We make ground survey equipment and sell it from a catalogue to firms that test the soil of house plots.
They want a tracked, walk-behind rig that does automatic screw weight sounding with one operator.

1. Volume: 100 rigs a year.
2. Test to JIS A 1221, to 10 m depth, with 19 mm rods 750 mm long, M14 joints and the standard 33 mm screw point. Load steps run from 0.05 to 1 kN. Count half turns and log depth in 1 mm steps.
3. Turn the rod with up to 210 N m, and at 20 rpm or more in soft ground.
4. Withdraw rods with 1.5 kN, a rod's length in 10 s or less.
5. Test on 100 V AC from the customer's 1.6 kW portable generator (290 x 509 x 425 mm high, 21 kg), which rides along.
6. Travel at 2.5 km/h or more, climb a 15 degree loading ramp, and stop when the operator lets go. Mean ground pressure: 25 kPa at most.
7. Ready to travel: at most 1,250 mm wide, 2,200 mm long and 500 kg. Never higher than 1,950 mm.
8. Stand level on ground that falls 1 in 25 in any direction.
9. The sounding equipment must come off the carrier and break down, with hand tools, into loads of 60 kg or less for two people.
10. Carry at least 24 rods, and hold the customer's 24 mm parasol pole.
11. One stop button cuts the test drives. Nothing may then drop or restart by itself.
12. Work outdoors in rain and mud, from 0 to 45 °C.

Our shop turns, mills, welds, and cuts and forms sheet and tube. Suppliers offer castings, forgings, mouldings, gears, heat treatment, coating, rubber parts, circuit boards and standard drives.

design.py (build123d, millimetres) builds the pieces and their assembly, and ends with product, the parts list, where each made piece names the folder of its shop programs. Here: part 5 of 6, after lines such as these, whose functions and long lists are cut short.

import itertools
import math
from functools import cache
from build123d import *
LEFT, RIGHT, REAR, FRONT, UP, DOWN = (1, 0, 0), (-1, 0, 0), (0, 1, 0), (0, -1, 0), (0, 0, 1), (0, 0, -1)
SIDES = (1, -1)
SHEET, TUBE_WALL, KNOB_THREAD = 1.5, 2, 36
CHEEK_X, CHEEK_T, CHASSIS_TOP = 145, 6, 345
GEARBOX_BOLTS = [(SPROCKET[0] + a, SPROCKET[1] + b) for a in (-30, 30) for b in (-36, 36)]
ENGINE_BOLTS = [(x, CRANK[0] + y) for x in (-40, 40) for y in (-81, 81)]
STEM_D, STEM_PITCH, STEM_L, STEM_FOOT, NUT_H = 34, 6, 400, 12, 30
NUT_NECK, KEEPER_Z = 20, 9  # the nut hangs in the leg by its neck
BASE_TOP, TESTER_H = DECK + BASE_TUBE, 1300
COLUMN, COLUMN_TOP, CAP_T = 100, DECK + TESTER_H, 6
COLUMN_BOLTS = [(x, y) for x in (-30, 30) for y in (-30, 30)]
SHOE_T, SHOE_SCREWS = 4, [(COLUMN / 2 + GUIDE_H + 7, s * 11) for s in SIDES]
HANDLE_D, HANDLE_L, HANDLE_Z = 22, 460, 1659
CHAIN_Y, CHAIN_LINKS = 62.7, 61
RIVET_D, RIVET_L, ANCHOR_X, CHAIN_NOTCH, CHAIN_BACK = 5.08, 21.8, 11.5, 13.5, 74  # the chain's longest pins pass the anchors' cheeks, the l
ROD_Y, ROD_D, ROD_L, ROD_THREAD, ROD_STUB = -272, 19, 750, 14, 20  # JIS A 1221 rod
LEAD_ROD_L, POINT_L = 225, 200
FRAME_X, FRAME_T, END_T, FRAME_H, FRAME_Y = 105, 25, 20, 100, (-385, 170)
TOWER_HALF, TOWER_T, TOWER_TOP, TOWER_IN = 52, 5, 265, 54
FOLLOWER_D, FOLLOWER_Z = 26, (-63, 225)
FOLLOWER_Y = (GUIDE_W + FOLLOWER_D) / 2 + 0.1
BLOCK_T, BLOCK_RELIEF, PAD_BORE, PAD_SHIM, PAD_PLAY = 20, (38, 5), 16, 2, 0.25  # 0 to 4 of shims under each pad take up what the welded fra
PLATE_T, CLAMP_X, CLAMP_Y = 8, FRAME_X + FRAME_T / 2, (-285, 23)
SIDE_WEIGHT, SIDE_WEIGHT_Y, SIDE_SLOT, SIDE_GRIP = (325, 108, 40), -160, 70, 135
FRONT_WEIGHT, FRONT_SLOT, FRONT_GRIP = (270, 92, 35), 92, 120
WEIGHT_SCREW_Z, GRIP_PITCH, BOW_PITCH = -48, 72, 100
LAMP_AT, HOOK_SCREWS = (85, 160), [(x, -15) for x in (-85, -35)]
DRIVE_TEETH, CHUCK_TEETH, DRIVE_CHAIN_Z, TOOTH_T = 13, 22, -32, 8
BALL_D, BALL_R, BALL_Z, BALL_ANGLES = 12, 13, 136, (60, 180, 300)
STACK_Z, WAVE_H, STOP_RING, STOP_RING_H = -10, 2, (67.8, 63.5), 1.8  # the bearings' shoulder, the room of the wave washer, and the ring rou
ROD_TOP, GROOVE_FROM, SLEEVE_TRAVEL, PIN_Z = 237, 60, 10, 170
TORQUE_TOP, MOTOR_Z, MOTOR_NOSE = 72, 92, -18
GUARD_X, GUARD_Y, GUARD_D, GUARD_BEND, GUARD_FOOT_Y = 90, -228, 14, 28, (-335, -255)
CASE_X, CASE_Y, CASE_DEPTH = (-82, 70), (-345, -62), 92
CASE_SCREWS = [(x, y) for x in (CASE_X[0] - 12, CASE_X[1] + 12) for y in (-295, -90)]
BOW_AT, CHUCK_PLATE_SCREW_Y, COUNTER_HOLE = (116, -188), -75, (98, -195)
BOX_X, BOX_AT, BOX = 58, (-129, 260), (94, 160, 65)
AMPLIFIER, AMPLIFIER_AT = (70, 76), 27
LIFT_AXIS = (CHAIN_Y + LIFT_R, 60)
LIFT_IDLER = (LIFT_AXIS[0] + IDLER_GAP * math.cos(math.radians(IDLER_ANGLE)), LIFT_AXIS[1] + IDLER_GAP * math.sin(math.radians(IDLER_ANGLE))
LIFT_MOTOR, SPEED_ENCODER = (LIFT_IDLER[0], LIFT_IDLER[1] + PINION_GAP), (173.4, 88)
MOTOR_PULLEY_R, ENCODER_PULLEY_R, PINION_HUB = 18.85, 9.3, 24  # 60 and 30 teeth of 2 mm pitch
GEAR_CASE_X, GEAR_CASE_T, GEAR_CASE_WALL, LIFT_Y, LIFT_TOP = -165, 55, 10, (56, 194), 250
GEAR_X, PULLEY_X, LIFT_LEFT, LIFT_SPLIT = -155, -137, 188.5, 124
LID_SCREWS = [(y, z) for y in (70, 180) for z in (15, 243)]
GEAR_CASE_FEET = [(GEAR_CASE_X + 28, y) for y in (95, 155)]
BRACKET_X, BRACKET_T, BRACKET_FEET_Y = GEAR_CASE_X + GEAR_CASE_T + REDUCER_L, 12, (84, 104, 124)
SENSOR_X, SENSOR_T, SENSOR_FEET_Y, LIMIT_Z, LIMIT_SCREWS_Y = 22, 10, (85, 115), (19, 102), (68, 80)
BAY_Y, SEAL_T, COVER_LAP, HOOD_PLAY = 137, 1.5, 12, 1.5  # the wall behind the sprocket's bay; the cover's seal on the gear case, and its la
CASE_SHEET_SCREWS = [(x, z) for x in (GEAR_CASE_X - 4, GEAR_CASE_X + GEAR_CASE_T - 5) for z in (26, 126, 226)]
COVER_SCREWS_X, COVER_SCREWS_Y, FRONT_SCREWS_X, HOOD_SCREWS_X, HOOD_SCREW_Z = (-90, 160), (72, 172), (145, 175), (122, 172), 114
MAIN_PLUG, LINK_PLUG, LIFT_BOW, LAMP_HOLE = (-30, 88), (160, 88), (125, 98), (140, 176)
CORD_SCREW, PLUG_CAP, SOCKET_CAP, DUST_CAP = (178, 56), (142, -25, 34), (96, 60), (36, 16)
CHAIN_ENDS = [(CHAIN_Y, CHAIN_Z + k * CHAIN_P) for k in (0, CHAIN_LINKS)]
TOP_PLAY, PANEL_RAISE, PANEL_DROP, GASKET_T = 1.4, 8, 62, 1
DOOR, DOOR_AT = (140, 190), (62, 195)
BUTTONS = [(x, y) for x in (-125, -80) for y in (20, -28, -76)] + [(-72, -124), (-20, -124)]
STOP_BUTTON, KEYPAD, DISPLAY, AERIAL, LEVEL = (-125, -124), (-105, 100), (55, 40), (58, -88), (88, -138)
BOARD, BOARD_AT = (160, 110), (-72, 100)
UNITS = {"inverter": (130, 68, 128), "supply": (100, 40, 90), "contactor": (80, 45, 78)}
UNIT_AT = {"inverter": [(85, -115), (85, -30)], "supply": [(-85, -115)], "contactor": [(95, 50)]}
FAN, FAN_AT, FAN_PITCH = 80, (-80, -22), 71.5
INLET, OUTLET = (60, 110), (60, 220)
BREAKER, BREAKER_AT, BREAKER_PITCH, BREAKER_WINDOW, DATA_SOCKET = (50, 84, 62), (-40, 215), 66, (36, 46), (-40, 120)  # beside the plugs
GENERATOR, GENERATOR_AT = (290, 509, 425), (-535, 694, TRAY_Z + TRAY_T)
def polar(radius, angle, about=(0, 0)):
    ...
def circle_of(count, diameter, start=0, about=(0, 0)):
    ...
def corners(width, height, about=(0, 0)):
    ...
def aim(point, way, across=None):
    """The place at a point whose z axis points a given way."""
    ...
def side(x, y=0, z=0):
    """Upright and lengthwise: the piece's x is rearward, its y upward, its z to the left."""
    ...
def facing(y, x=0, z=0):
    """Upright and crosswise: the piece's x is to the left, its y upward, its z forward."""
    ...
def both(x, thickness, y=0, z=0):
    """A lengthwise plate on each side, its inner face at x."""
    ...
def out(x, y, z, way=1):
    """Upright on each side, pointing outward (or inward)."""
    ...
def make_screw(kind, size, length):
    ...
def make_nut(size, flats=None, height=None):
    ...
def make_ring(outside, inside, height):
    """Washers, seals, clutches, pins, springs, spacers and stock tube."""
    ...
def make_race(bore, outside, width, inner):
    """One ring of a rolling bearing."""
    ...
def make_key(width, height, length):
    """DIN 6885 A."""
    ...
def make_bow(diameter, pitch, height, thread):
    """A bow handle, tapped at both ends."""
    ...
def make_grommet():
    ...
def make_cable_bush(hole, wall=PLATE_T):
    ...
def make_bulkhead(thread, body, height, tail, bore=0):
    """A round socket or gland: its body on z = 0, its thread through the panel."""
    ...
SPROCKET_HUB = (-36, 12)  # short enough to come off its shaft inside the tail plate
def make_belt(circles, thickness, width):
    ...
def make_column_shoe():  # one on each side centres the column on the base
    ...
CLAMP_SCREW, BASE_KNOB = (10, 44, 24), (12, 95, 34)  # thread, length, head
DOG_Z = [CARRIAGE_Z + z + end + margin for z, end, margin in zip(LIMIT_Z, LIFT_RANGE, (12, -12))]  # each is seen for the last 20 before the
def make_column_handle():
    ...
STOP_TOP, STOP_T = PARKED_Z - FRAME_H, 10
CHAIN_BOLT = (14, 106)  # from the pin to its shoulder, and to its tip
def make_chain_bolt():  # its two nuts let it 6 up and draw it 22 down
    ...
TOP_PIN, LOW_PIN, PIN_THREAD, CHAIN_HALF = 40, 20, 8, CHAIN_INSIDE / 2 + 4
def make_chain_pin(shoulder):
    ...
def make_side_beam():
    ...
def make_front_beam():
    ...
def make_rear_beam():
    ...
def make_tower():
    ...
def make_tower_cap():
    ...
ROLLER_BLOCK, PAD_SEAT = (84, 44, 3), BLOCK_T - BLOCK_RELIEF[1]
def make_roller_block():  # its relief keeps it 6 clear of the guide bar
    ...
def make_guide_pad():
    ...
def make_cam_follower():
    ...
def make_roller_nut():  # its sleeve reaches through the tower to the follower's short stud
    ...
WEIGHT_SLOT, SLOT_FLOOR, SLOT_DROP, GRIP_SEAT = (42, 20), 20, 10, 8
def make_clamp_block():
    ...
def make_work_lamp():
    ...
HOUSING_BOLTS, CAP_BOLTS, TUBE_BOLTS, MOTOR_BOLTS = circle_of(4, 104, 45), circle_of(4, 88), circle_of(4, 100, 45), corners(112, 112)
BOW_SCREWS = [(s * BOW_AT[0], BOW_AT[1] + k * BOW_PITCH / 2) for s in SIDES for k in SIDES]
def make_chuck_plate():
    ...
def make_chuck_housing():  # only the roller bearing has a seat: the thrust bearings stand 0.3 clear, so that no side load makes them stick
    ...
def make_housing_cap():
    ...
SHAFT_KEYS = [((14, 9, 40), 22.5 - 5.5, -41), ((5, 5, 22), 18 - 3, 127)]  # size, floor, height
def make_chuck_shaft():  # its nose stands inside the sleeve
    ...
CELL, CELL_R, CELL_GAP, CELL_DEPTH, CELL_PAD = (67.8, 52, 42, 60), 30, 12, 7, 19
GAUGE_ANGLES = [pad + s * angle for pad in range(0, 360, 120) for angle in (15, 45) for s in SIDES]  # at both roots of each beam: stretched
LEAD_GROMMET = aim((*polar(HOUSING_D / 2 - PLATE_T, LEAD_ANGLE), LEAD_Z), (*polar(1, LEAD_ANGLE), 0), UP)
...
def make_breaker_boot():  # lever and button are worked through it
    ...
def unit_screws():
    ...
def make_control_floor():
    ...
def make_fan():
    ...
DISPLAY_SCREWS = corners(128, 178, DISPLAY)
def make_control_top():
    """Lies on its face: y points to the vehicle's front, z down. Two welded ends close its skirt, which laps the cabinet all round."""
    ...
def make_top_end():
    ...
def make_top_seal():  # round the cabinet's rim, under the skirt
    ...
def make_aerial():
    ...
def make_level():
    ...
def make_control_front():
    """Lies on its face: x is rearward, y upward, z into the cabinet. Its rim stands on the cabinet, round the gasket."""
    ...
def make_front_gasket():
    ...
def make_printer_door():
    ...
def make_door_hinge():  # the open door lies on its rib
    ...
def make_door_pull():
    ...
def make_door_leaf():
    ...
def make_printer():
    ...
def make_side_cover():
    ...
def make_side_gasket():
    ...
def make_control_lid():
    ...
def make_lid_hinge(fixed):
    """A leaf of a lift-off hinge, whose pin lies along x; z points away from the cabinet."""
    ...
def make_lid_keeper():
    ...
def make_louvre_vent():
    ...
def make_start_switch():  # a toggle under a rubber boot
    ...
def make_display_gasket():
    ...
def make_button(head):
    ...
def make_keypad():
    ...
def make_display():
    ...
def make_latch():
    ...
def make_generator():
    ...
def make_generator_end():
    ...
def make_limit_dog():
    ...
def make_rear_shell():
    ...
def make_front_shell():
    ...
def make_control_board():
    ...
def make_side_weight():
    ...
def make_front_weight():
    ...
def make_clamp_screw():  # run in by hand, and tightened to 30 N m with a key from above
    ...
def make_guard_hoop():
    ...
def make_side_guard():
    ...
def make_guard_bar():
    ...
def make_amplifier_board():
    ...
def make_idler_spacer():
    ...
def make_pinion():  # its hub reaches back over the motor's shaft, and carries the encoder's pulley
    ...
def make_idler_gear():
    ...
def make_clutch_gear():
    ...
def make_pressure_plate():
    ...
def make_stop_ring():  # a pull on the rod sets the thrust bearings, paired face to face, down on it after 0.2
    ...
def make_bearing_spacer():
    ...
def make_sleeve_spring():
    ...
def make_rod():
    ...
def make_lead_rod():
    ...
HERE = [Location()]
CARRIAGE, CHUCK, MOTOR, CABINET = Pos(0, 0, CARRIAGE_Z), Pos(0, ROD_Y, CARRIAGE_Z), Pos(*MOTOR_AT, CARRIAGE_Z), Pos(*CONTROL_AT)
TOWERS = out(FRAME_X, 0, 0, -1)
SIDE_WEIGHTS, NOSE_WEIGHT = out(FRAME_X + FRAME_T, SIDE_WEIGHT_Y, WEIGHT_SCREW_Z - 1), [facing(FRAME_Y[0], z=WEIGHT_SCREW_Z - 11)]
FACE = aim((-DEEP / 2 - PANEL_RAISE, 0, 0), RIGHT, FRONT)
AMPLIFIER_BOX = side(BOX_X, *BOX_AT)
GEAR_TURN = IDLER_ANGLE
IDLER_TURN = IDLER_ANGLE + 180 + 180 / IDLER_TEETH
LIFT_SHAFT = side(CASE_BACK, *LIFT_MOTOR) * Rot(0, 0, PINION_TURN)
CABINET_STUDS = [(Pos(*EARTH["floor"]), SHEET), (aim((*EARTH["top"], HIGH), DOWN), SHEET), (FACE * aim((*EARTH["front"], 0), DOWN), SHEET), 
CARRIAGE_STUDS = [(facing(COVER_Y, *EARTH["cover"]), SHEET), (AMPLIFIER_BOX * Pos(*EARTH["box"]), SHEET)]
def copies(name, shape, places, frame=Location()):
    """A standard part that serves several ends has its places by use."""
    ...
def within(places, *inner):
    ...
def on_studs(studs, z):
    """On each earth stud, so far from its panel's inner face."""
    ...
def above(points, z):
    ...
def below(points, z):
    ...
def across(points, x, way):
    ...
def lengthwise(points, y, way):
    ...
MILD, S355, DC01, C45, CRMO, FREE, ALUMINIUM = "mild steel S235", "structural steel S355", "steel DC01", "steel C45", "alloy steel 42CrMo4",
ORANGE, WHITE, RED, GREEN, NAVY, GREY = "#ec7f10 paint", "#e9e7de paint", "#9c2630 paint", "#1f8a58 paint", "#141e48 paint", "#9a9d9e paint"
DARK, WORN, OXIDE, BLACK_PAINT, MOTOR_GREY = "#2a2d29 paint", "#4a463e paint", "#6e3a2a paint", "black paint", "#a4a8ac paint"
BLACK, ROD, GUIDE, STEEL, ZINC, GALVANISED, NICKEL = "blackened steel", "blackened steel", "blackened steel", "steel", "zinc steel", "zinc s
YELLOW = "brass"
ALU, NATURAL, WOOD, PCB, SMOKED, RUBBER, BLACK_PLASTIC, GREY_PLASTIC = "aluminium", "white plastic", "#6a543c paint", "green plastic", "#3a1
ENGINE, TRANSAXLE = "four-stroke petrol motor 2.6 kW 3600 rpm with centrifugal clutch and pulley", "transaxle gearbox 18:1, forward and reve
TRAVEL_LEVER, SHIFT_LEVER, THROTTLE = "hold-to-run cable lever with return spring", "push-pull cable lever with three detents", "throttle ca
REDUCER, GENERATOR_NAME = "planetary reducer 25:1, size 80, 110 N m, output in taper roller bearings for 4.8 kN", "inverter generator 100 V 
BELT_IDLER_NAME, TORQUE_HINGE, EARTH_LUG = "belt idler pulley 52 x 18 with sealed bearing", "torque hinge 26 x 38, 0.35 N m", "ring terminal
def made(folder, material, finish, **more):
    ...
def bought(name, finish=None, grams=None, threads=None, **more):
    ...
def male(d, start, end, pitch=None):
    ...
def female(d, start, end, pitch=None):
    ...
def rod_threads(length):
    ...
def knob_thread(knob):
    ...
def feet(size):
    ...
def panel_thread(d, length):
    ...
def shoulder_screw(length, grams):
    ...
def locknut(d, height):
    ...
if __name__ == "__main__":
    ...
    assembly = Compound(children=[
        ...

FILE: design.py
        *copies("Chain bolt", make_chain_bolt(), [Pos(0, *CHAIN_ENDS[0])]),  # Chain bolt
        *copies("Chain bolt nut", make_nut(8), above([(0, CHAIN_Y)], STOP_TOP) + below([(0, CHAIN_Y)], STOP_TOP - STOP_T)),  # Chain bolt nut
        *copies("Chain pin", make_chain_pin(TOP_PIN), across(CHAIN_ENDS[1:], ANCHOR_X + 8, LEFT)),  # Chain pin
        *copies("Chain bolt pin", make_chain_pin(LOW_PIN), across(CHAIN_ENDS[:1], CHAIN_HALF, LEFT)),  # Chain bolt pin
        *copies("Chain spacer", make_ring(10, 5.3, 2.5), [*both(ANCHOR_X - 2.5, 2.5, *CHAIN_ENDS[1]), side(-CHAIN_HALF - 2.5, *CHAIN_ENDS[0])]),  # Chain spacer
        *copies("Chain pin nut", make_nut(4, 7, 5), across(CHAIN_ENDS[1:], ANCHOR_X + 8 - TOP_PIN, RIGHT) + across(CHAIN_ENDS[:1], -CHAIN_HALF - 2.5, RIGHT)),  # Chain pin nut
        *copies("Limit dog", make_limit_dog(), lengthwise([(SENSOR_FACE + 5, z) for z in DOG_Z], COLUMN / 2, REAR)),  # Limit dog
        *copies("Column bolt", make_screw("hex", 10, 25), below(COLUMN_BOLTS, BASE_TOP - 6)),  # Column bolt
        *copies("Column shoe", make_column_shoe(), [Location((0, 0, BASE_TOP), turn) for turn in (0, 180)]),  # Column shoe
        *copies("Shoe screw", make_screw("cap", 6, 10), above([(s * x, y) for s in SIDES for x, y in SHOE_SCREWS], BASE_TOP + SHOE_T)),  # Shoe screw
        *copies("Column handle", make_column_handle(), [side(0, 0, HANDLE_Z)]),  # Column handle
        *copies("Handle screw", make_screw("set", 6, 10), [Pos(0, 0, HANDLE_Z + HANDLE_D / 2 + 10)]),  # Handle screw
        *copies("Ground plate", make_ground_plate(), [Location((0, ROD_Y, 0), 15)]),  # Ground plate
        *copies("Generator", make_generator(), [Pos(*GENERATOR_AT)]),  # Generator
        *copies("Generator end", make_generator_end(), [Location(GENERATOR_AT, turn) * Pos(0, GENERATOR[1] / 2 - 55, 0) for turn in (0, 180)]),  # Generator end
        *copies("Rear shell", make_rear_shell(), HERE, CABINET),  # Rear shell
        *copies("Front shell", make_front_shell(), HERE, CABINET),  # Front shell
        *copies("Cabinet floor", make_control_floor(), HERE, CABINET),  # Cabinet floor
        *copies("Cabinet foot", make_ring(30, 0, 10), below(corners(280, 290), 0), CABINET),  # Cabinet foot
        *copies("Inverter", make_unit(*UNITS["inverter"]), above(UNIT_AT["inverter"], SHEET), CABINET),  # Inverter
        *copies("Power supply", make_unit(*UNITS["supply"]), above(UNIT_AT["supply"], SHEET), CABINET),  # Power supply
        *copies("Breaker", make_breaker(), [aim((BREAKER_AT[0], WIDE / 2 - SHEET, BREAKER_AT[1]), REAR, RIGHT)], CABINET),  # Breaker
        *copies("Breaker boot", make_breaker_boot(), [aim((BREAKER_AT[0], WIDE / 2, BREAKER_AT[1]), REAR, RIGHT)], CABINET),  # Breaker boot
        *copies("Contactor", make_unit(*UNITS["contactor"]), above(UNIT_AT["contactor"], SHEET), CABINET),  # Contactor
        *copies("Fan", make_fan(), [Pos(*FAN_AT, SHEET)], CABINET),  # Fan
        *copies("Earth stud", make_ring(4, 0, 10), {"Earth stud": within([CABINET], *[at for at, _ in CABINET_STUDS]), "Carriage stud": within([CARRIAGE], *[at for at, _ in CARRIAGE_STUDS])}),  # Earth stud
        *copies("Earth lug", make_ring(8, 4.3, 0.8), {"Earth lug": within([CABINET], *on_studs(CABINET_STUDS, 0)), "Carriage lug": within([CARRIAGE], *on_studs(CARRIAGE_STUDS, 0))}),  # Earth lug
        *copies("Earth nut", make_nut(4, 7, 3.2), {"Earth nut": within([CABINET], *on_studs(CABINET_STUDS, 0.8)), "Carriage earth nut": within([CARRIAGE], *on_studs(CARRIAGE_STUDS, 0.8))}),  # Earth nut
        *copies("Unit screw", make_screw("pan", 4, 8), {"Unit screw": below(unit_screws(), 0), "Resistor screw": across(RESISTOR_SCREWS, DEEP / 2, LEFT), "Printer screw": within([FACE], *above(PRINTER_SCREWS, 0)), "Breaker screw": lengthwise(BREAKER_SCREWS, WIDE / 2 + 2.5, REAR)}, CABINET),  # Unit screw
        *copies("Board standoff", make_ring(4.2, 3, 8), above(board_holes(BOARD, BOARD_AT), 0), CABINET),  # Board standoff
        *copies("Control board", make_control_board(), [Pos(*BOARD_AT, 8)], CABINET),  # Control board
        *copies("Board screw", make_screw("pan", 3, 6), {"Board screw": within([CABINET], *above(board_holes(BOARD, BOARD_AT), 9.6)), "Amplifier screw": within([CARRIAGE * AMPLIFIER_BOX], *above(board_holes(AMPLIFIER, (0, AMPLIFIER_AT)), 9.6))}),  # Board screw
        *copies("Mains inlet", make_bulkhead(24, 30, 55, 10), lengthwise([INLET], WIDE / 2, REAR), CABINET),  # Mains inlet
        *copies("Inlet nut", make_nut(24, 30, 5), lengthwise([INLET], WIDE / 2 - SHEET, FRONT), CABINET),  # Inlet nut
        *copies("Cable socket", make_bulkhead(32, 38, 70, 12), lengthwise([OUTLET], WIDE / 2, REAR), CABINET),  # Cable socket
        *copies("Socket nut", make_nut(32, 38, 5), lengthwise([OUTLET], WIDE / 2 - SHEET, FRONT), CABINET),  # Socket nut
        *copies("Data socket", make_bulkhead(22, 24, 20, 16), lengthwise([DATA_SOCKET], WIDE / 2, REAR), CABINET),  # Data socket
        *copies("Side cover", make_side_cover(), [facing(-WIDE / 2 - GASKET_T)], CABINET),  # Side cover
        *copies("Side gasket", make_side_gasket(), [facing(-WIDE / 2)], CABINET),  # Side gasket
        *copies("Side cover screw", make_screw("tapping", 4.2, 9.5), lengthwise(SIDE_COVER_SCREWS, -WIDE / 2 - GASKET_T - 2, FRONT), CABINET),  # Side cover screw
        *copies("Cabinet top", make_control_top(), [Pos(0, 0, HIGH) * Rot(180, 0, 0)], CABINET),  # Cabinet top
        *copies("Top end", make_top_end(), [facing(y) for y in (SKIRT_Y, SHEET - SKIRT_Y)], CABINET),  # Top end
        *copies("Top seal", make_top_seal(), HERE, CABINET),  # Top seal
        *copies("Green button", make_button(30), above(BUTTONS[3:5] + BUTTONS[6:], HIGH), CABINET),  # Green button
        *copies("Pink button", make_button(30), above(BUTTONS[:2], HIGH), CABINET),  # Pink button
        *copies("Yellow button", make_button(30), above(BUTTONS[2::3], HIGH), CABINET),  # Yellow button
        *copies("Stop button", make_button(40), above([STOP_BUTTON], HIGH), CABINET),  # Stop button
        *copies("Button nut", make_nut(22, 27, 5), {"Button nut": below(BUTTONS + [STOP_BUTTON], HIGH - SHEET), "Data socket nut": lengthwise([DATA_SOCKET], WIDE / 2 - SHEET, FRONT)}, CABINET),  # Button nut
        *copies("Keypad", make_keypad(), [Pos(*KEYPAD, HIGH)], CABINET),  # Keypad
        *copies("Aerial", make_aerial(), [Pos(*AERIAL, HIGH)], CABINET),  # Aerial
        *copies("Level", make_level(), [Pos(*LEVEL, HIGH)], CABINET),  # Level
        *copies("Display", make_display(), [Pos(*DISPLAY, HIGH + 1)], CABINET),  # Display
        *copies("Display screw", make_screw("tapping", 4.2, 13), above(DISPLAY_SCREWS, HIGH + 6), CABINET),  # Display screw
        *copies("Cabinet handle", make_bow(14, BOW_PITCH, 54, 6), [aim((CONTROL_BOW[0], s * WIDE / 2, CONTROL_BOW[1]), (0, s, 0)) for s in SIDES], CABINET),  # Cabinet handle
        *copies("Cabinet handle screw", make_screw("pan", 6, 12), [aim((CONTROL_BOW[0] + k * BOW_PITCH / 2, s * (WIDE / 2 - SHEET), CONTROL_BOW[1]), (0, -s, 0)) for s in SIDES for k in SIDES], CABINET),  # Cabinet handle screw
        *copies("Lid latch", make_latch(), [aim((LATCH_AT[0], s * WIDE / 2, LATCH_AT[1]), (0, s, 0), (-s, 0, 0)) for s in SIDES], CABINET),  # Lid latch
        *copies("Top screw", make_screw("tapping", 4.2, 9.5), {"Top screw": [at for s in SIDES for at in lengthwise(TOP_SCREWS, s * SKIRT_Y, (0, s, 0))], "Latch screw": [aim((LATCH_AT[0], s * (WIDE / 2 + 3), LATCH_AT[1]), (0, s, 0)) for s in SIDES]}, CABINET),  # Top screw
        *copies("Cabinet lid", make_control_lid(), [side(LID_X)], CABINET),  # Cabinet lid
        *copies("Lid hinge", make_lid_hinge(True), [side(LID_PIN[0], y, LID_PIN[1]) for y in LID_HINGES_Y], CABINET),  # Lid hinge
        *copies("Lid leaf", make_lid_hinge(False), [side(LID_PIN[0], y, LID_PIN[1]) for y in LID_HINGES_Y], CABINET),  # Lid leaf
        *copies("Lid leaf screw", make_screw("pan", 4, 10), across(LEAF_SCREWS, LID_X - 3, RIGHT), CABINET),  # Lid leaf screw
        *copies("Lid leaf nut", make_nut(4, 7, 3.2), across(LEAF_SCREWS, LID_X + SHEET, LEFT), CABINET),  # Lid leaf nut
        *copies("Lid keeper", make_lid_keeper(), [aim((LID_X + KEEPER[1], s * LID_HALF, KEEPER[0]), (0, s, 0), (0, 0, -s)) for s in SIDES], CABINET),  # Lid keeper
        *copies("Lid keeper screw", make_screw("tapping", 4.2, 9.5), [aim((LID_X + KEEPER[1], s * (LID_HALF + 2), KEEPER[0]), (0, s, 0)) for s in SIDES], CABINET),  # Lid keeper screw
        *copies("Lid bumper", make_ring(20, 0, LID_X - DEEP / 2), across([(y, BUMPER_Z) for y in LID_HINGES_Y], DEEP / 2, LEFT), CABINET),  # Lid bumper
        *copies("Louvre vent", make_louvre_vent(), across(VENTS, DEEP / 2, LEFT), CABINET),  # Louvre vent
        *copies("Vent screw", make_screw("tapping", 4.2, 9.5), across(VENT_SCREWS, DEEP / 2 + 1, LEFT), CABINET),  # Vent screw
        *copies("Braking resistor", make_unit(*RESISTOR), across([RESISTOR_AT], DEEP / 2 - SHEET, RIGHT), CABINET),  # Braking resistor
        *copies("Start switch", make_start_switch(), above([START_SWITCH], HIGH), CABINET),  # Start switch
        *copies("Start switch nut", make_nut(12, 14, 2.5), below([START_SWITCH], HIGH - SHEET), CABINET),  # Start switch nut
        *copies("Display gasket", make_display_gasket(), [Pos(*DISPLAY, HIGH)], CABINET),  # Display gasket
        *copies("Cabinet front", make_control_front(), [side(-DEEP / 2 - PANEL_RAISE)], CABINET),  # Cabinet front
        *copies("Front gasket", make_front_gasket(), [FACE * Pos(0, 0, -(PANEL_RAISE + SHEET) / 2)], CABINET),  # Front gasket
        *copies("Printer", make_printer(), [FACE * Pos(*DOOR_AT, -SHEET) * Rot(0, 180, 0)], CABINET),  # Printer
        *copies("Door hinge", make_door_hinge(), [FACE * Pos(y, DOOR_FOOT) for y in HINGES_Y], CABINET),  # Door hinge
        *copies("Hinge screw", make_screw("tapping", 4.2, 13), {"Hinge screw": [FACE * Pos(y + s * 7, DOOR_FOOT - 12, 7) for y in HINGES_Y for s in SIDES], "Lid stud": across(LID_STUDS, SKIRT_X + 3, LEFT)}, CABINET),  # Hinge screw
        *copies("Front screw", make_screw("tapping", 4.2, 16), within([FACE], *above(PANEL_SCREWS, 0)), CABINET),  # Front screw
        *copies("Printer door", make_printer_door(), [FACE * Pos(*DOOR_AT)], CABINET),  # Printer door
        *copies("Door leaf", make_door_leaf(), [FACE * Pos(y, DOOR_FOOT) for y in HINGES_Y], CABINET),  # Door leaf
        *copies("Door screw", make_screw("pan", 4, 16), within([FACE], *above(DOOR_SCREWS, 11.5)), CABINET),  # Door screw
        *copies("Door nut", make_nut(4, 7, 2), within([FACE], *below([*DOOR_SCREWS, DOOR_PULL], 0)), CABINET),  # Door nut
        *copies("Door pull", make_door_pull(), [FACE * Pos(*DOOR_PULL, 5)], CABINET),  # Door pull
        *copies("Pull screw", make_screw("pan", 4, 10), [FACE * Pos(*DOOR_PULL, 6.5)], CABINET),  # Pull screw
        *copies("Side beam", make_side_beam(), both(FRAME_X, FRAME_T), CARRIAGE),  # Side beam
        *copies("Front beam", make_front_beam(), [facing(FRAME_Y[0] + END_T)], CARRIAGE),  # Front beam
        *copies("Rear beam", make_rear_beam(), [facing(FRAME_Y[1])], CARRIAGE),  # Rear beam
        *copies("Tower", make_tower(), TOWERS, CARRIAGE),  # Tower
        *copies("Tower cap", make_tower_cap(), [Location((0, 0, TOWER_TOP - TOWER_T), turn) for turn in (0, 180)], CARRIAGE),  # Tower cap
        *copies("Roller block", make_roller_block(), within(TOWERS, *[Pos(0, z, TOWER_T) for z in FOLLOWER_Z]), CARRIAGE),  # Roller block
        *copies("Pad shim", make_ring(22, 16.2, PAD_SHIM), within(TOWERS, *[Pos(0, z, TOWER_T + PAD_SEAT) for z in FOLLOWER_Z]), CARRIAGE),  # Pad shim
        *copies("Guide pad", make_guide_pad(), within(TOWERS, *[Pos(0, z, TOWER_T + PAD_SEAT + PAD_SHIM) for z in FOLLOWER_Z]), CARRIAGE),  # Guide pad
        *copies("Guide roller", make_cam_follower(), [at for z in FOLLOWER_Z for s in SIDES for at in out(FRAME_X - TOWER_T - BLOCK_T, s * FOLLOWER_Y, z)], CARRIAGE),  # Guide roller
        *copies("Roller nut", make_roller_nut(), [at for z in FOLLOWER_Z for s in SIDES for at in out(FRAME_X, s * FOLLOWER_Y, z)], CARRIAGE),  # Roller nut
        *copies("Side weight", make_side_weight(), SIDE_WEIGHTS, CARRIAGE),  # Side weight
        *copies("Front weight", make_front_weight(), NOSE_WEIGHT, CARRIAGE),  # Front weight
        *copies("Weight grip", make_bow(9, GRIP_PITCH, 34, 5), within(SIDE_WEIGHTS, *[Location((s * SIDE_GRIP, 0, SIDE_WEIGHT[2]), 90) for s in SIDES]) + within(NOSE_WEIGHT, *[Location((s * FRONT_GRIP, 0, FRONT_WEIGHT[2]), 90) for s in SIDES]), CARRIAGE),  # Weight grip
        *copies("Side grip screw", make_screw("cap", 5, 40), within(SIDE_WEIGHTS, *below(corners(2 * SIDE_GRIP, GRIP_PITCH), GRIP_SEAT)), CARRIAGE),  # Side grip screw
        *copies("Front grip screw", make_screw("cap", 5, 35), within(NOSE_WEIGHT, *below(corners(2 * FRONT_GRIP, GRIP_PITCH), GRIP_SEAT)), CARRIAGE),  # Front grip screw
        *copies("Weight screw", make_screw("cap", 10, 35), within(SIDE_WEIGHTS, *[Pos(s * SIDE_SLOT, 1, SLOT_FLOOR) for s in SIDES]) + within(NOSE_WEIGHT, *[Pos(s * FRONT_SLOT, 11, SLOT_FLOOR) for s in SIDES]), CARRIAGE),  # Weight screw
        *copies("Clamp block", make_clamp_block(), [Location((s * CLAMP_X, y, PLATE_T), 90) for y in CLAMP_Y for s in SIDES], CARRIAGE),  # Clamp block
        *copies("Clamp screw", make_clamp_screw(), [Pos(s * CLAMP_X, y, PLATE_T + 20) for y in CLAMP_Y for s in SIDES], CARRIAGE),  # Clamp screw
        *copies("Work lamp", make_work_lamp(), [Pos(*LAMP_AT, -FRAME_H)], CARRIAGE),  # Work lamp
        *copies("Lamp screw", make_screw("cap", 6, 12), below([LAMP_AT], -FRAME_H - 3), CARRIAGE),  # Lamp screw
        *copies("Chuck plate", make_chuck_plate(), HERE, CARRIAGE),  # Chuck plate
        *copies("Chuck plate screw", make_screw("hex", 8, 20), above([(s * CLAMP_X, CHUCK_PLATE_SCREW_Y) for s in SIDES], PLATE_T), CARRIAGE),  # Chuck plate screw
        *copies("Chuck handle", make_bow(14, BOW_PITCH, 52, 6), [Location((s * BOW_AT[0], BOW_AT[1], PLATE_T), 90) for s in SIDES], CARRIAGE),  # Chuck handle
        *copies("Chuck handle screw", make_screw("flat", 6, 20), below(BOW_SCREWS, 0), CARRIAGE),  # Chuck handle screw
        *copies("Guard foot", make_guard_foot(), [Pos(s * GUARD_X, 0, PLATE_T) for s in SIDES], CARRIAGE),  # Guard foot
        *copies("Guard hoop", make_guard_hoop(), HERE, CARRIAGE),  # Guard hoop
        *copies("Side guard", make_side_guard(), [Pos(s * GUARD_X, 0, 0) for s in SIDES], CARRIAGE),  # Side guard
        *copies("Guard bar", make_guard_bar(), [side(GUARD_D / 2 - GUARD_X, GUARD_Y, GUARD_BAR_Z)], CARRIAGE),  # Guard bar
        *copies("Guard screw", make_screw("cap", 6, 10), above([(s * GUARD_X, y) for s in SIDES for y in GUARD_FOOT_Y], GUARD_Z), CARRIAGE),  # Guard screw
        *copies("Drive chain", make_drive_chain(), [Pos(0, 0, DRIVE_CHAIN_Z)], CARRIAGE),  # Drive chain
        *copies("Chain case", make_chain_case(), [Pos(0, 0, -CASE_DEPTH)], CARRIAGE),  # Chain case
        *copies("Chain case screw", make_screw("cap", 5, 8), below(CASE_SCREWS, -SHEET), CARRIAGE),  # Chain case screw
        *copies("Turn counter", make_turn_counter(), [side(CASE_X[1], ROD_Y, COUNTER_Z)], CARRIAGE),  # Turn counter
        *copies("Plate grommet", make_cable_bush(8), {"Plate grommet": [CARRIAGE * Pos(*COUNTER_HOLE)], "Cell grommet": [CHUCK * LEAD_GROMMET]}),  # Plate grommet
        *copies("Counter nut", make_nut(8, 13, 4), across([(ROD_Y, COUNTER_Z)], CASE_X[1] - SHEET, RIGHT), CARRIAGE),  # Counter nut
        *copies("Amplifier box", make_amplifier_box(), [AMPLIFIER_BOX], CARRIAGE),  # Amplifier box
        *copies("Amplifier side", make_amplifier_side(), [AMPLIFIER_BOX * aim((x, 0, 0), RIGHT, UP) for x in (BOX[0] / 2, SHEET - BOX[0] / 2)], CARRIAGE),  # Amplifier side
        *copies("Box screw", make_screw("cap", 5, 10), within([AMPLIFIER_BOX], *above(BOX_SCREWS, SHEET)), CARRIAGE),  # Box screw
        *copies("Amplifier standoff", make_ring(4.2, 3, 8), within([AMPLIFIER_BOX], *above(board_holes(AMPLIFIER, (0, AMPLIFIER_AT)), 0)), CARRIAGE),  # Amplifier standoff
        *copies("Amplifier board", make_amplifier_board(), [AMPLIFIER_BOX * Pos(0, AMPLIFIER_AT, 8)], CARRIAGE),  # Amplifier board
        *copies("Box grommet", make_grommet(), [AMPLIFIER_BOX * at for at in lengthwise(BOX_GROMMETS, -BOX[1] / 2, REAR)], CARRIAGE),  # Box grommet
        *copies("Conduit gland", make_bulkhead(20, 24, 26, 9, 15), [AMPLIFIER_BOX * at for at in lengthwise([BOX_GLAND], -BOX[1] / 2, FRONT)], CARRIAGE),  # Conduit gland
        *copies("Gland nut", make_nut(20, 24, 4), [AMPLIFIER_BOX * at for at in lengthwise([BOX_GLAND], SHEET - BOX[1] / 2, REAR)], CARRIAGE),  # Gland nut
        *copies("Amplifier lid", make_amplifier_lid(), [AMPLIFIER_BOX * Pos(0, 0, BOX[2] + BOX_GASKET)], CARRIAGE),  # Amplifier lid
        *copies("Amplifier gasket", make_amplifier_gasket(), [AMPLIFIER_BOX * Pos(0, 0, BOX[2])], CARRIAGE),  # Amplifier gasket
        *copies("Amplifier lid screw", make_screw("tapping", 4.2, 9.5), within([AMPLIFIER_BOX], *above(BOX_LID_SCREWS, BOX[2] + BOX_GASKET + SHEET)), CARRIAGE),  # Amplifier lid screw
        *copies("Lift base", make_lift_base(), HERE, CARRIAGE),  # Lift base
        *copies("Lift hook", make_lift_hook(), [facing(FRAME_Y[1] + 15)], CARRIAGE),  # Lift hook
        *copies("Base grommet", make_cable_bush(12), [Pos(*LAMP_HOLE)], CARRIAGE),  # Base grommet
        *copies("Hook screw", make_screw("cap", 8, 30), lengthwise(HOOK_SCREWS, FRAME_Y[1] + 15, REAR), CARRIAGE),  # Hook screw
        *copies("Gear case", make_gear_case(), [side(GEAR_CASE_X)], CARRIAGE),  # Gear case
        *copies("Gear case screw", make_screw("flat", 6, 20), below(GEAR_CASE_FEET, 0), CARRIAGE),  # Gear case screw
        *copies("Lift motor", make_lift_motor(), [side(CASE_BACK, *LIFT_MOTOR)], CARRIAGE),  # Lift motor
        *copies("Lift motor screw", make_screw("cap", 5, 20), across(LIFT_MOTOR_BOLTS, CASE_BACK - GEAR_CASE_WALL, RIGHT), CARRIAGE),  # Lift motor screw
        *copies("Reducer", make_reducer(), [side(CASE_BACK, *LIFT_AXIS)], CARRIAGE),  # Reducer
        *copies("Reducer screw", make_screw("cap", 6, 20), across(REDUCER_BOLTS, CASE_BACK - GEAR_CASE_WALL, RIGHT), CARRIAGE),  # Reducer screw
        *copies("Speed encoder", make_speed_encoder(), [side(CASE_BACK, *SPEED_ENCODER)], CARRIAGE),  # Speed encoder
        *copies("Speed encoder screw", make_screw("cap", 3, 16), across(ENCODER_BOLTS, CASE_BACK - GEAR_CASE_WALL, RIGHT), CARRIAGE),  # Speed encoder screw
        *copies("Encoder belt", make_belt(((*LIFT_MOTOR, MOTOR_PULLEY_R), (*SPEED_ENCODER, ENCODER_PULLEY_R)), 1.2, 6), [side(PULLEY_X + 4.5)], CARRIAGE),  # Encoder belt

        *copies("Idler pin", make_idler_pin(), [side(GEAR_CASE_X, *LIFT_IDLER)], CARRIAGE),  # Idler pin
        *copies("Idler bearing inner", make_race(10, 26, 8, True), [side(GEAR_X + k, *LIFT_IDLER) for k in (0, 8)], CARRIAGE),  # Idler bearing inner
        *copies("Idler spacer", make_idler_spacer(), [side(GEAR_CASE_X, *LIFT_IDLER)], CARRIAGE),  # Idler spacer
        *copies("Lid bearing outer", make_race(12, 21, 5, False), [side(GEAR_CASE_X - 5, *LIFT_AXIS)], CARRIAGE),  # Lid bearing outer
        *copies("Gear lid", make_gear_lid(), [side(GEAR_CASE_X - PLATE_T)], CARRIAGE),  # Gear lid
        *copies("Gear lid screw", make_screw("cap", 5, 16), across(LID_SCREWS, GEAR_CASE_X - PLATE_T, RIGHT), CARRIAGE),  # Gear lid screw
        *copies("Case sheet", make_case_sheet(), [facing(LIFT_Y[0])], CARRIAGE),  # Case sheet
        *copies("Lift handle", make_bow(14, BOW_PITCH, 44, 6), across([LIFT_BOW], GEAR_CASE_X - PLATE_T, RIGHT) + across([LIFT_BOW], COVER_X, LEFT), CARRIAGE),  # Lift handle
        *copies("Lid handle screw", make_screw("pan", 6, 20), across(LID_BOW, GEAR_CASE_X, LEFT), CARRIAGE),  # Lid handle screw
        *copies("Cover handle screw", make_screw("pan", 6, 12), across(LID_BOW, LIFT_LEFT, RIGHT), CARRIAGE),  # Cover handle screw
        *copies("Bearing bracket", make_bearing_bracket(), [side(BRACKET_X)], CARRIAGE),  # Bearing bracket
        *copies("Bearing bracket screw", make_screw("cap", 6, 20), {"Bearing bracket screw": below(BRACKET_FEET, 0), "Spigot screw": across(REDUCER_BOLTS, BRACKET_X + BRACKET_T - BRACKET_SINK[1], LEFT)}, CARRIAGE),  # Bearing bracket screw
        *copies("Sensor plate", make_sensor_plate(), [side(SENSOR_X)], CARRIAGE),  # Sensor plate
        *copies("Sensor plate screw", make_screw("flat", 5, 16), below(SENSOR_FEET, 0), CARRIAGE),  # Sensor plate screw
        *copies("Depth encoder", make_depth_encoder(), [side(SENSOR_FACE, *LIFT_AXIS)], CARRIAGE),  # Depth encoder
        *copies("Depth encoder screw", make_screw("cap", 3, 8), across(DEPTH_BOLTS, SENSOR_FACE + 2, LEFT), CARRIAGE),  # Depth encoder screw
        *copies("Limit switch", make_limit_switch(), [side(SENSOR_FACE, 0, z) for z in LIMIT_Z], CARRIAGE),  # Limit switch
        *copies("Limit switch screw", make_screw("cap", 3, 16), across([(y, z) for y in LIMIT_SCREWS_Y for z in LIMIT_Z], SENSOR_FACE + 10, LEFT), CARRIAGE),  # Limit switch screw
        *copies("Lift cover", make_lift_cover(), [facing(COVER_Y)], CARRIAGE),  # Lift cover
        *copies("Cover front", make_cover_front(), HERE, CARRIAGE),  # Cover front
        *copies("Cover wall", make_cover_wall(), [facing(BAY_Y + SHEET)], CARRIAGE),  # Cover wall
        *copies("Cover seal", make_cover_seal(), [side(CASE_BACK)], CARRIAGE),  # Cover seal
        *copies("Lift cover screw", make_screw("pan", 4, 8), {"Lift cover screw": lengthwise([(x, PLATE_T / 2) for x in COVER_SCREWS_X], COVER_Y, REAR) + across([(y, PLATE_T / 2) for y in COVER_SCREWS_Y], COVER_X, LEFT) + lengthwise([(x, PLATE_T / 2) for x in FRONT_SCREWS_X], LIFT_Y[0], FRONT), "Strip screw": lengthwise([(STRIP_AT[0] + s * 35, STRIP_AT[1]) for s in SIDES], COVER_Y, REAR), "Case sheet screw": lengthwise(CASE_SHEET_SCREWS, LIFT_Y[0] - SHEET, FRONT)}, CARRIAGE),  # Lift cover screw
        *copies("Terminal strip", make_unit(90, 24, 22), [facing(LIFT_Y[1], *STRIP_AT)], CARRIAGE),  # Terminal strip
        *copies("Main plug", make_main_plug(), [aim((MAIN_PLUG[0], COVER_Y, MAIN_PLUG[1]), REAR, RIGHT)], CARRIAGE),  # Main plug
        *copies("Main plug screw", make_screw("pan", 4, 12), lengthwise(MAIN_PLUG_SCREWS, COVER_Y + 5, REAR), CARRIAGE),  # Main plug screw
        *copies("Main plug nut", make_nut(4, 7, 3.2), lengthwise(MAIN_PLUG_SCREWS, LIFT_Y[1], FRONT), CARRIAGE),  # Main plug nut
        *copies("Link plug", make_link_plug(), lengthwise([LINK_PLUG], LIFT_Y[0], FRONT), CARRIAGE),  # Link plug
        *copies("Link socket", make_link_socket(), lengthwise([LINK_PLUG], LIFT_Y[0], FRONT), CARRIAGE),  # Link socket
        *copies("Link screw", make_screw("pan", 3, 8), lengthwise(LINK_SCREWS, LIFT_Y[0] - 3, FRONT), CARRIAGE),  # Link screw
        *copies("Cord screw", make_screw("tapping", 4.2, 9.5), lengthwise([CORD_SCREW], LIFT_Y[0], FRONT), CARRIAGE),  # Cord screw
        *copies("Plug cap", make_dust_cap(), [Pos(*PLUG_CAP)], CARRIAGE),  # Plug cap
        *copies("Socket cap", make_dust_cap(), across([SOCKET_CAP], COVER_X + 1, LEFT), CARRIAGE),  # Socket cap
        *copies("Link nut", make_nut(3, 5.5, 2.4), lengthwise(LINK_SCREWS, LIFT_Y[0] + SHEET, REAR), CARRIAGE),  # Link nut
        *copies("Cover grommet", make_grommet(), [facing(COVER_Y, 40, 100)], CARRIAGE),  # Cover grommet
        *copies("Fan hood", make_fan_hood(), [aim((HOOD_X, 0, 0), RIGHT, FRONT)], CARRIAGE),  # Fan hood
        *copies("Hood washer", make_ring(12, 4.5, HOOD_PLAY), lengthwise([(HOOD_SCREWS_X[1], HOOD_SCREW_Z)], COVER_Y, REAR), CARRIAGE),  # Hood washer
        *copies("Hood screw", make_screw("tapping", 4.2, 9.5), lengthwise([(x, HOOD_SCREW_Z) for x in HOOD_SCREWS_X], LIFT_Y[0] - SHEET, FRONT) + lengthwise([(HOOD_SCREWS_X[1], HOOD_SCREW_Z)], HOOD_Y, REAR), CARRIAGE),  # Hood screw
        *copies("Lift rotor", make_lift_rotor(), [LIFT_SHAFT], CARRIAGE),  # Lift rotor
        *copies("Pinion washer", make_ring(16, 4.3, 1.5), across([LIFT_MOTOR], GEAR_X, RIGHT), CARRIAGE),  # Pinion washer
        *copies("Pinion screw", make_screw("cap", 4, 30), across([LIFT_MOTOR], GEAR_X - 1.5, RIGHT), CARRIAGE),  # Pinion screw
        *copies("Motor pulley", make_pulley(MOTOR_PULLEY_R, PINION_HUB + 0.03), [LIFT_SHAFT * Pos(0, 0, PULLEY_X - CASE_BACK)], CARRIAGE),  # Motor pulley
        *copies("Pinion", make_pinion(), [LIFT_SHAFT * Pos(0, 0, GEAR_X - CASE_BACK)], CARRIAGE),  # Pinion
        *copies("Encoder shaft", make_ring(6, 0, 48.8), [side(PULLEY_X - 2, *SPEED_ENCODER)], CARRIAGE),  # Encoder shaft
        *copies("Encoder pulley", make_pulley(ENCODER_PULLEY_R, 6.02, 3), across([SPEED_ENCODER], PULLEY_X + 9, RIGHT), CARRIAGE),  # Encoder pulley
        *copies("Pulley screw", make_screw("set", 3, 6), [aim((PULLEY_X + 4.5, SPEED_ENCODER[0] - 9, SPEED_ENCODER[1]), FRONT)], CARRIAGE),  # Pulley screw
        *copies("Idler gear", make_idler_gear(), [side(GEAR_X, *LIFT_IDLER) * Rot(0, 0, IDLER_TURN)], CARRIAGE),  # Idler gear
        *copies("Idler bearing outer", make_race(10, 26, 8, False), [side(GEAR_X + k, *LIFT_IDLER) for k in (0, 8)], CARRIAGE),  # Idler bearing outer
        *copies("Clutch gear", make_clutch_gear(), [side(GEAR_X - 2, *LIFT_AXIS) * Rot(0, 0, GEAR_TURN)], CARRIAGE),  # Clutch gear
        *copies("Lift clutch", make_ring(32, 12, 10), [side(GEAR_X - 2 + k, *LIFT_AXIS) for k in (0, 10)], CARRIAGE),  # Lift clutch
        *copies("Transmission shaft", make_transmission_shaft(), [side(GEAR_CASE_X, *LIFT_AXIS)], CARRIAGE),  # Transmission shaft
        *copies("Input key", make_key(*INPUT_KEY[0]), [side(GEAR_CASE_X, *LIFT_AXIS) * aim((INPUT_KEY[1], 0, INPUT_KEY[2]), LEFT, UP)], CARRIAGE),  # Input key
        *copies("Lid bearing inner", make_race(12, 21, 5, True), [side(GEAR_CASE_X - 5, *LIFT_AXIS)], CARRIAGE),  # Lid bearing inner
        *copies("Reducer input", make_reducer_input(), [side(CASE_BACK, *LIFT_AXIS)], CARRIAGE),  # Reducer input
        *copies("Reducer output", make_reducer_output(), [side(CASE_BACK, *LIFT_AXIS)], CARRIAGE),  # Reducer output
        *copies("Lift sprocket", make_lift_sprocket(), [side(0, *LIFT_AXIS)], CARRIAGE),  # Lift sprocket
        *copies("Encoder stub", make_encoder_stub(), [side(OUTPUT_END, *LIFT_AXIS)], CARRIAGE),  # Encoder stub
        *copies("Stub screw", make_screw("cap", 6, 70), across([LIFT_AXIS], OUTPUT_END + STUB_L, LEFT), CARRIAGE),  # Stub screw
        *copies("Lift hub screw", make_screw("set", 6, 8), [aim((LIFT_HUB_SCREW, LIFT_AXIS[0] - 18.01, LIFT_AXIS[1]), FRONT)], CARRIAGE),  # Lift hub screw
        *copies("Depth encoder rotor", make_depth_rotor(), [side(SENSOR_FACE, *LIFT_AXIS)], CARRIAGE),  # Depth encoder rotor
        *copies("Depth rotor screw", make_screw("set", 4, 6), [aim((SENSOR_FACE + ROTOR_SCREW, LIFT_AXIS[0] + 16.01, LIFT_AXIS[1]), REAR)], CARRIAGE),  # Depth rotor screw
        *copies("Torque tube", make_torque_tube(), HERE, MOTOR),  # Torque tube
        *copies("Shear gauge", make_shear_gauge(), [Rot(0, 0, angle) for angle in range(0, 360, 90)], MOTOR),  # Shear gauge
        *copies("Gauge seal", make_gauge_seal(), HERE, MOTOR),  # Gauge seal
        *copies("Torque tube screw", make_screw("hex", 8, 20), below(TUBE_BOLTS, 0), MOTOR),  # Torque tube screw
        *copies("Motor plate", make_motor_plate(), [Pos(0, 0, TORQUE_TOP)], MOTOR),  # Motor plate
        *copies("Motor plate screw", make_screw("flat", 8, 30), above(circle_of(4, 100), MOTOR_Z), MOTOR),  # Motor plate screw
        *copies("Gearmotor", make_gearmotor(), HERE, MOTOR),  # Gearmotor
        *copies("Gearmotor screw", make_screw("cap", 8, 30), above(MOTOR_BOLTS, MOTOR_Z + 16), MOTOR),  # Gearmotor screw
        *copies("Gearmotor shaft", make_gearmotor_shaft(), HERE, MOTOR),  # Gearmotor shaft
        *copies("Chuck clutch", make_cam_clutch(), [Pos(0, 0, CLUTCH_Z + k * CLUTCH_W) for k in (0, 1)], MOTOR),  # Chuck clutch
        *copies("Drive bush", make_ring(36.08, 32.05, BUSH_L), [Pos(0, 0, DRIVE_TOP - BUSH_L)], MOTOR),  # Drive bush
        *copies("Drive washer", make_ring(30, 10.5, 2.5), below([(0, 0)], CLUTCH_Z), MOTOR),  # Drive washer
        *copies("Drive screw", make_screw("hex", 10, 20), below([(0, 0)], CLUTCH_Z - 2.5), MOTOR),  # Drive screw
        *copies("Drive sprocket", make_drive_sprocket(), HERE, MOTOR),  # Drive sprocket
        *copies("Chuck housing", make_chuck_housing(), HERE, CHUCK),  # Chuck housing
        *copies("Housing screw", make_screw("hex", 8, 20), below(HOUSING_BOLTS, 0), CHUCK),  # Housing screw
        *copies("Lower seal", make_ring(60.25, 44.4, 7), [Pos(0, 0, -18)], CHUCK),  # Lower seal
        *copies("Roller bearing outer", make_race(40, 68, 15, False), [Pos(0, 0, z) for z in (STACK_Z, 60)], CHUCK),  # Roller bearing outer
        *copies("Thrust bearing outer", make_race(40, 68, 15, False), [Pos(0, 0, z) for z in (7, 22)], CHUCK),  # Thrust bearing outer
        *copies("Pressure plate", make_pressure_plate(), [Pos(0, 0, 37)], CHUCK),  # Pressure plate
        *copies("Load cell", make_load_cell(), HERE, CHUCK),  # Load cell
        *copies("Cell gauge", make_cell_gauge(), [Rot(0, 0, angle) * Pos(CELL_R, 0, CELL[3] - CELL_DEPTH) for angle in GAUGE_ANGLES], CHUCK),  # Cell gauge
        *copies("Wave washer", make_ring(63, 58, WAVE_H), [Pos(0, 0, STACK_Z + 15)], CHUCK),  # Wave washer
        *copies("Stop ring", make_stop_ring(), [Pos(0, 0, STACK_Z + 15)], CHUCK),  # Stop ring
        *copies("Housing cap", make_housing_cap(), HERE, CHUCK),  # Housing cap
        *copies("Cap screw", make_screw("flat", 6, 45), above(CAP_BOLTS, 95), CHUCK),  # Cap screw
        *copies("Upper seal", make_ring(62.25, 49.4, 7), [Pos(0, 0, 88)], CHUCK),  # Upper seal
        *copies("Chuck shaft", make_chuck_shaft(), HERE, CHUCK),  # Chuck shaft
        *copies("Roller bearing inner", make_race(40, 68, 15, True), [Pos(0, 0, z) for z in (STACK_Z, 60)], CHUCK),  # Roller bearing inner
        *copies("Thrust bearing inner", make_race(40, 68, 15, True), [Pos(0, 0, z) for z in (7, 22)], CHUCK),  # Thrust bearing inner
        *copies("Bearing spacer", make_bearing_spacer(), [Pos(0, 0, 37)], CHUCK),  # Bearing spacer
        *copies("Bearing shim", make_ring(48.5, 40.1, WAVE_H), [Pos(0, 0, STACK_Z + 15)], CHUCK),  # Bearing shim
        *copies("Bearing nut", make_bearing_nut(), HERE, CHUCK),  # Bearing nut
        *copies("Sleeve spring", make_sleeve_spring(), [Pos(0, 0, 100)], CHUCK),  # Sleeve spring
        *copies("Sprocket key", make_key(*SHAFT_KEYS[0][0]), [aim((SHAFT_KEYS[0][1], 0, SHAFT_KEYS[0][2]), LEFT, UP)], CHUCK),  # Sprocket key
        *copies("Sleeve key", make_key(*SHAFT_KEYS[1][0]), [aim((SHAFT_KEYS[1][1], 0, SHAFT_KEYS[1][2]), LEFT, UP)], CHUCK),  # Sleeve key
        *copies("Chuck sprocket", make_chuck_sprocket(), HERE, CHUCK),  # Chuck sprocket
        *copies("Hub screw", make_screw("set", 8, 8), across([(0, COUNTER_Z)], -30.49, RIGHT), CHUCK),  # Hub screw
        *copies("Chuck ball", make_ball(), [aim((*polar(BALL_R, a), BALL_Z), (*polar(1, a), 0)) for a in BALL_ANGLES], CHUCK),  # Chuck ball
        *copies("Retainer", make_retainer(), HERE, CHUCK),  # Retainer
        *copies("Retainer pin", make_ring(6, 0, 16), [aim((0, s * 13, PIN_Z), (0, s, 0)) for s in SIDES], CHUCK),  # Retainer pin
        *copies("Retainer ring", make_o_ring(), [Pos(0, 0, PIN_Z)], CHUCK),  # Retainer ring
        *copies("Rod", make_rod(), [Pos(0, 0, ROD_TOP)], CHUCK),  # Rod
        *copies("Lead rod", make_lead_rod(), [Pos(0, 0, ROD_TOP - ROD_L)], CHUCK),  # Lead rod
        *copies("Screw point", make_screw_point(), [Pos(0, 0, ROD_TOP - ROD_L - LEAD_ROD_L)], CHUCK),  # Screw point
        *copies("Rod cap", make_rod_cap(), [Pos(0, 0, ROD_TOP)], CHUCK),  # Rod cap
        *copies("Release sleeve", make_release_sleeve(), HERE, CHUCK),  # Release sleeve
    ])

    product = {
        "name": "Tracked automatic screw weight sounding rig",
        "yearly": 100,
        # Deep-groove bearings are the sealed kind (2RS); the chuck's and the lift's gears are packed with grease. Screws on shafts, wheels and engine, and all set screws, go in with thread locker.
        "pieces": {
            "Chassis cheek": made("chassis_cheek", MILD, DARK),
            "Chassis rail": made("chassis_rail", MILD, DARK),
            "Tension bar": made("tension_bar", MILD, DARK),
            "Cross shaft": made("cross_shaft", S355, DARK),
            "Tail plate": made("tail_plate", MILD, DARK),
            "Engine plate": made("engine_plate", MILD, DARK),
            "Idler bracket": made("idler_bracket", MILD, DARK),
            "Idler beam": made("idler_beam", MILD, DARK),
            "Beam guide": made("beam_guide", MILD, DARK),
            "Tension screw": bought("ROD M16x150"),
            "Tension nut": bought("ISO4032 M16"),
            "Wheel hub": made("wheel_hub", S355, DARK),
            "Idler wheel": made("idler_wheel", MILD, WORN),
            "Roller wheel": made("roller_wheel", MILD, WORN),
            "Wheel bearing outer": bought("BEARING 6004"),
            "Wheel bearing inner": bought("BEARING 6004"),
            "Idler axle": made("idler_axle", CRMO, BLACK),
            "Idler collar": made("idler_collar", FREE, BLACK),
            "Idler washer": bought("thick washer 10.5 x 26 x 3", ZINC, 10),
            "Idler screw": bought("ISO4017 M10x20"),
            "Roller axle": made("roller_axle", C45, BLACK),
            "Axle set screw": bought("ISO4026 M8x12"),
            "Roller screw": bought("ISO4017 M12x25"),
            "Rocker plate": made("rocker_plate", MILD, RED),
            "Rocker boss": made("rocker_boss", MILD, RED),
            "Grease nipple": bought("DIN 71412 grease nipple M6", ZINC, 3, [male(6, (0, 0, 0), (0, 0, -6))]),
            "Rocker washer": bought("ISO 7093 washer M12", ZINC, 22),
            "Rocker screw": bought("ISO4017 M12x25"),
            "Engine": bought(ENGINE, BLACK_PAINT, 12400, [female(8, (x, y, 0), (x, y, 14)) for x, y in ENGINE_BOLTS]),
            "Engine shaft": bought(ENGINE, STEEL, 900),
            "Engine screw": bought("ISO4017 M8x16"),
            "Transaxle": bought(TRANSAXLE, GREEN, 10000, [female(10, (x, y, z), (x + 16, y, z)) for x in (-CHEEK_X, CHEEK_X - 16) for y, z in GEARBOX_BOLTS]),
            "Transaxle input": bought(TRANSAXLE, STEEL, 1300),
            "Transaxle shaft": bought(TRANSAXLE, STEEL, 2400, [female(10, (0, 0, SPROCKET_HUB[1] - 0.5), (0, 0, SPROCKET_HUB[1] - 24.5))]),
            "Transaxle screw": bought("ISO4017 M10x20"),
            "Engine belt": bought("V-belt XPZ 722", RUBBER, 45, material="rubber"),
            "Belt idler": bought(BELT_IDLER_NAME, STEEL, 150),
            "Belt idler sleeve": bought(BELT_IDLER_NAME, STEEL, 50),
            "Belt idler bolt": bought("ISO4017 M10x40"),
            "Belt idler nut": bought("ISO4032 M10"),
            "Pulley guard": made("pulley_guard", DC01, DARK),
            "Control grommet": bought("rubber sleeve grommet 24 mm", RUBBER, 2, material="rubber"),
            "Belt guard": made("belt_guard", DC01, DARK),
            "Belt guard screw": bought("ISO7045 M6x8"),
            "Track sprocket": made("track_sprocket", S355, OXIDE),
            "Sprocket hub": made("sprocket_hub", S355, OXIDE),
            "Sprocket washer": bought("ISO 7093 washer M10", ZINC, 12),
            "Sprocket screw": bought("ISO4017 M10x20"),
            "Track": bought("rubber track 160 x 60", RUBBER, 10500, material="rubber"),
            "Left handlebar": made("left_handlebar", S355, GREEN),
            "Right handlebar": made("right_handlebar", S355, GREEN),
            "Cross bar": made("cross_bar", MILD, GREEN),
            "Handlebar bolt": bought("ISO4017 M8x45"),
            "Handlebar nut": bought("ISO4032 M8"),
            "Clutch lever": bought("steering clutch lever with clamp for 27 mm tube", BLACK_PLASTIC, 140),
            "Hand grip": bought("rubber grip for 27 mm tube", RUBBER, 50, material="rubber"),
            "Handlebar plug": made("handlebar_plug", MILD, GREEN),
            "Handlebar panel": made("handlebar_panel", DC01, WHITE),
            "Rest leg": made("rest_leg", MILD, WHITE),
            "Rest rung": made("rest_rung", MILD, WHITE),
            "Rest bar": made("rest_bar", MILD, WHITE),
            "Rest screw": bought("pad screw M10 x 45, pad 30", ZINC, 60, [male(10, (0, 0, 0), (0, 0, -45))]),
            "Rest nut": bought("ISO4032 M10"),
            "Panel screw": bought("ISO7045 M6x8"),
            "Travel housing": bought(TRAVEL_LEVER, ZINC, 90),
            "Travel lever": bought(TRAVEL_LEVER, "#d8452a plastic", 110, material="steel"),
            "Shift housing": bought(SHIFT_LEVER, ZINC, 90),
            "Shift lever": bought(SHIFT_LEVER, BLACK_PLASTIC, 80, material="steel"),
            "Throttle housing": bought(THROTTLE, ZINC, 90),
            "Throttle lever": bought(THROTTLE, BLACK_PLASTIC, 50, material="steel"),
            "Lever screw": bought("ISO4762 M5x12"),
            "Lever nut": bought("ISO4032 M5"),
            "Engine switch": bought("latching engine stop switch 22 mm, 1 NO, IP65", "#d0202a plastic", 55, panel_thread(22, 14)),
            "Engine switch nut": locknut(22, 5),
            "Rest stay": made("rest_stay", MILD, GREEN),
            "Rest foot": made("rest_foot", MILD, WHITE),
            "Rest foot screw": bought("ISO4762 M6x16"),
            "Deck plate": made("deck_plate", MILD, WHITE),
            "Outer rail": made("outer_rail", MILD, WHITE),
            "Inner rail": made("inner_rail", MILD, WHITE),
            "Nose tube": made("nose_tube", MILD, WHITE),
            "Notch tube": made("notch_tube", MILD, WHITE),
            "Rear tube": made("rear_tube", MILD, WHITE),
            "Well rail": made("well_rail", MILD, WHITE),
            "Tail tube": made("tail_tube", MILD, WHITE),
            "Tube cap": made("tube_cap", MILD, WHITE),
            "Deck tab": made("deck_tab", MILD, WHITE),
            "Pivot lug": made("pivot_lug", MILD, WHITE),
            "Lock lug": made("lock_lug", MILD, WHITE),
            "Ring post": made("ring_post", MILD, WHITE),
            "Stow ring": made("stow_ring", MILD, WHITE),
            "Lifting eye": made("lifting_eye", MILD, WHITE),
            "Tie loop": made("tie_loop", MILD, WHITE),
            "Tool rail": made("tool_rail", MILD, WHITE),
            "Engine guard": made("engine_guard", MILD, WHITE),
            "Guard rung": made("guard_rung", MILD, WHITE),
            "Engine hood": made("engine_hood", DC01, WHITE),
            "Base stop": made("base_stop", MILD, WHITE),
            "Base nut": bought("DIN 929 weld nut M12", STEEL, 14, [female(12, (0, 0, 0), (0, 0, 10.8))], material="steel"),
            "Bracket nut": bought("DIN 929 weld nut M8", STEEL, 5, [female(8, (0, 0, 0), (0, 0, 6.8))], material="steel"),
            "Tray arm": made("tray_arm", MILD, WHITE),
            "Controller tray": made("controller_tray", DC01, WHITE),
            "Generator tray": made("generator_tray", DC01, WHITE),
            "Rack post": made("rack_post", MILD, WHITE),
            "Rack shelf": made("rack_shelf", DC01, WHITE),
            "Parasol socket": made("parasol_socket", MILD, WHITE),
            "Holder side": made("holder_side", DC01, WHITE),
            "Holder pocket": made("holder_pocket", DC01, WHITE),
            "Holder back": made("holder_back", DC01, WHITE),
            "Holder front": made("holder_front", DC01, WHITE),
            "Holder loop": made("holder_loop", MILD, WHITE),
            "Long trim": bought("clip-on edge trim 2 mm, 235 long", RUBBER, 18, material="rubber"),
            "Short trim": bought("clip-on edge trim 2 mm, 105 long", RUBBER, 8, material="rubber"),
            "Rim trim": bought("clip-on edge trim 2 mm, 90 long", RUBBER, 7, material="rubber"),
            "Deck bolt": bought("ISO4017 M10x25"),
            "Deck nut": bought("ISO4032 M10"),
            "Wing screw": bought("DIN 316 wing screw M8x13", ZINC, 17, [male(8, (0, 0, 0), (0, 0, -13))]),
            "Leg tube": made("leg_tube", MILD, WHITE),
            "Keeper screw": bought("ISO4762 M6x10"),
            "Keeper nut": bought("DIN 929 weld nut M6", STEEL, 3, [female(6, (0, 0, 0), (0, 0, 5))], material="steel"),
            "Leg bush": made("leg_bush", MILD, WHITE),
            "Leg lug": made("leg_lug", MILD, WHITE),
            "Pivot sleeve": made("pivot_sleeve", FREE, ZINC),
            "Leg bolt": bought("ISO4017 M12x45"),
            "Leg nut": bought("ISO7040 M12"),
            "Lock pin": bought("ball lock pin 12 x 36", ZINC, 42),
            "Jack stem": bought("levelling jack 34 x 400, stem with foot", GALVANISED, 1900, [male(STEM_D, (0, 0, STEM_FOOT), (0, 0, STEM_L), STEM_PITCH)]),
            "Jack nut": bought("levelling jack nut 34 with collar and two handles", GALVANISED, 460, [female(STEM_D, (0, 0, 0), (0, 0, NUT_H + NUT_NECK), STEM_PITCH)]),
            "Spare rod": made("rod", CRMO, ROD, threads=rod_threads(ROD_L)),
            "Probe bar": made("probe_bar", C45, GUIDE),
            "Packing block": made("packing_block", "pine", WOOD),
            "Packing post": made("packing_post", "pine", WOOD),
            "Base tube": made("base_tube", MILD, ORANGE),
            "Base beam": made("base_beam", MILD, ORANGE),
            "Base bar": made("base_bar", MILD, ORANGE),
            "Rod fork": made("rod_fork", MILD, ORANGE),
            "Base boss": made("base_boss", MILD, ORANGE),
            "Base screw": made("base_screw", FREE, YELLOW, threads=knob_thread(BASE_KNOB)),
            "Base bracket": made("base_bracket", MILD, WHITE),
            "Bracket screw": bought("DIN 316 wing screw M8x13", ZINC, 17, [male(8, (0, 0, 0), (0, 0, -13))]),
            "Drop pin": bought("drop pin 8 x 130 with eye", "#5a1a1a paint", 90, material="steel"),
            "Column": made("column", MILD, ORANGE),
            "Column foot": made("column_foot", MILD, ORANGE),
            "Column cap": made("column_cap", MILD, ORANGE),
            "Guide seat": made("guide_seat", MILD, ORANGE),
            "Guide bar": made("guide_bar", S355, GUIDE),
            "Chain bar": made("chain_bar", MILD, ORANGE),
            "Chain anchor": made("chain_anchor", MILD, ORANGE),
            "Stop plate": made("stop_plate", MILD, ORANGE),
            "Lift chain": bought("roller chain 10A-1, 61 links, as a rack", BLACK, 1000, material="steel"),
            "Chain bolt": bought("chain tension bolt M8 for 10A-1, 8.8", ZINC, 55, [male(8, (0, 0, -CHAIN_BOLT[0]), (0, 0, -CHAIN_BOLT[1]))], material="steel"),
            "Chain bolt nut": bought("ISO4032 M8"),
            "Chain pin": shoulder_screw(TOP_PIN, 8),
            "Chain bolt pin": shoulder_screw(LOW_PIN, 5),
            "Chain spacer": bought("spacer washer 5.3 x 10 x 2.5", ZINC, 1, material="steel"),
            "Chain pin nut": bought("ISO10511 M4"),
            "Limit dog": made("limit_dog", MILD, ORANGE),
            "Column bolt": bought("ISO4017 M10x25"),
            "Column shoe": made("column_shoe", MILD, ORANGE),
            "Shoe screw": bought("ISO4762 M6x10"),
            "Column handle": made("column_handle", MILD, ORANGE),
            "Handle screw": bought("ISO4026 M6x10"),
            "Ground plate": made("ground_plate", MILD, GALVANISED),
            "Generator": bought(GENERATOR_NAME, "#b3182b plastic", 18000),
            "Generator end": bought(GENERATOR_NAME, BLACK_PLASTIC, 1500),
            "Rear shell": made("rear_shell", DC01, ORANGE),
            "Front shell": made("front_shell", DC01, ORANGE),
            "Cabinet floor": made("cabinet_floor", DC01, ORANGE),
            "Cabinet foot": bought("self-adhesive rubber foot 30 x 10", RUBBER, 8, material="rubber"),
            "Inverter": bought("inverter drive, 100 V AC in, 3 x 200 V out, 0.75 kW, vector control, with brake chopper and two relays", GREY_PLASTIC, 1500, feet(UNITS["inverter"])),
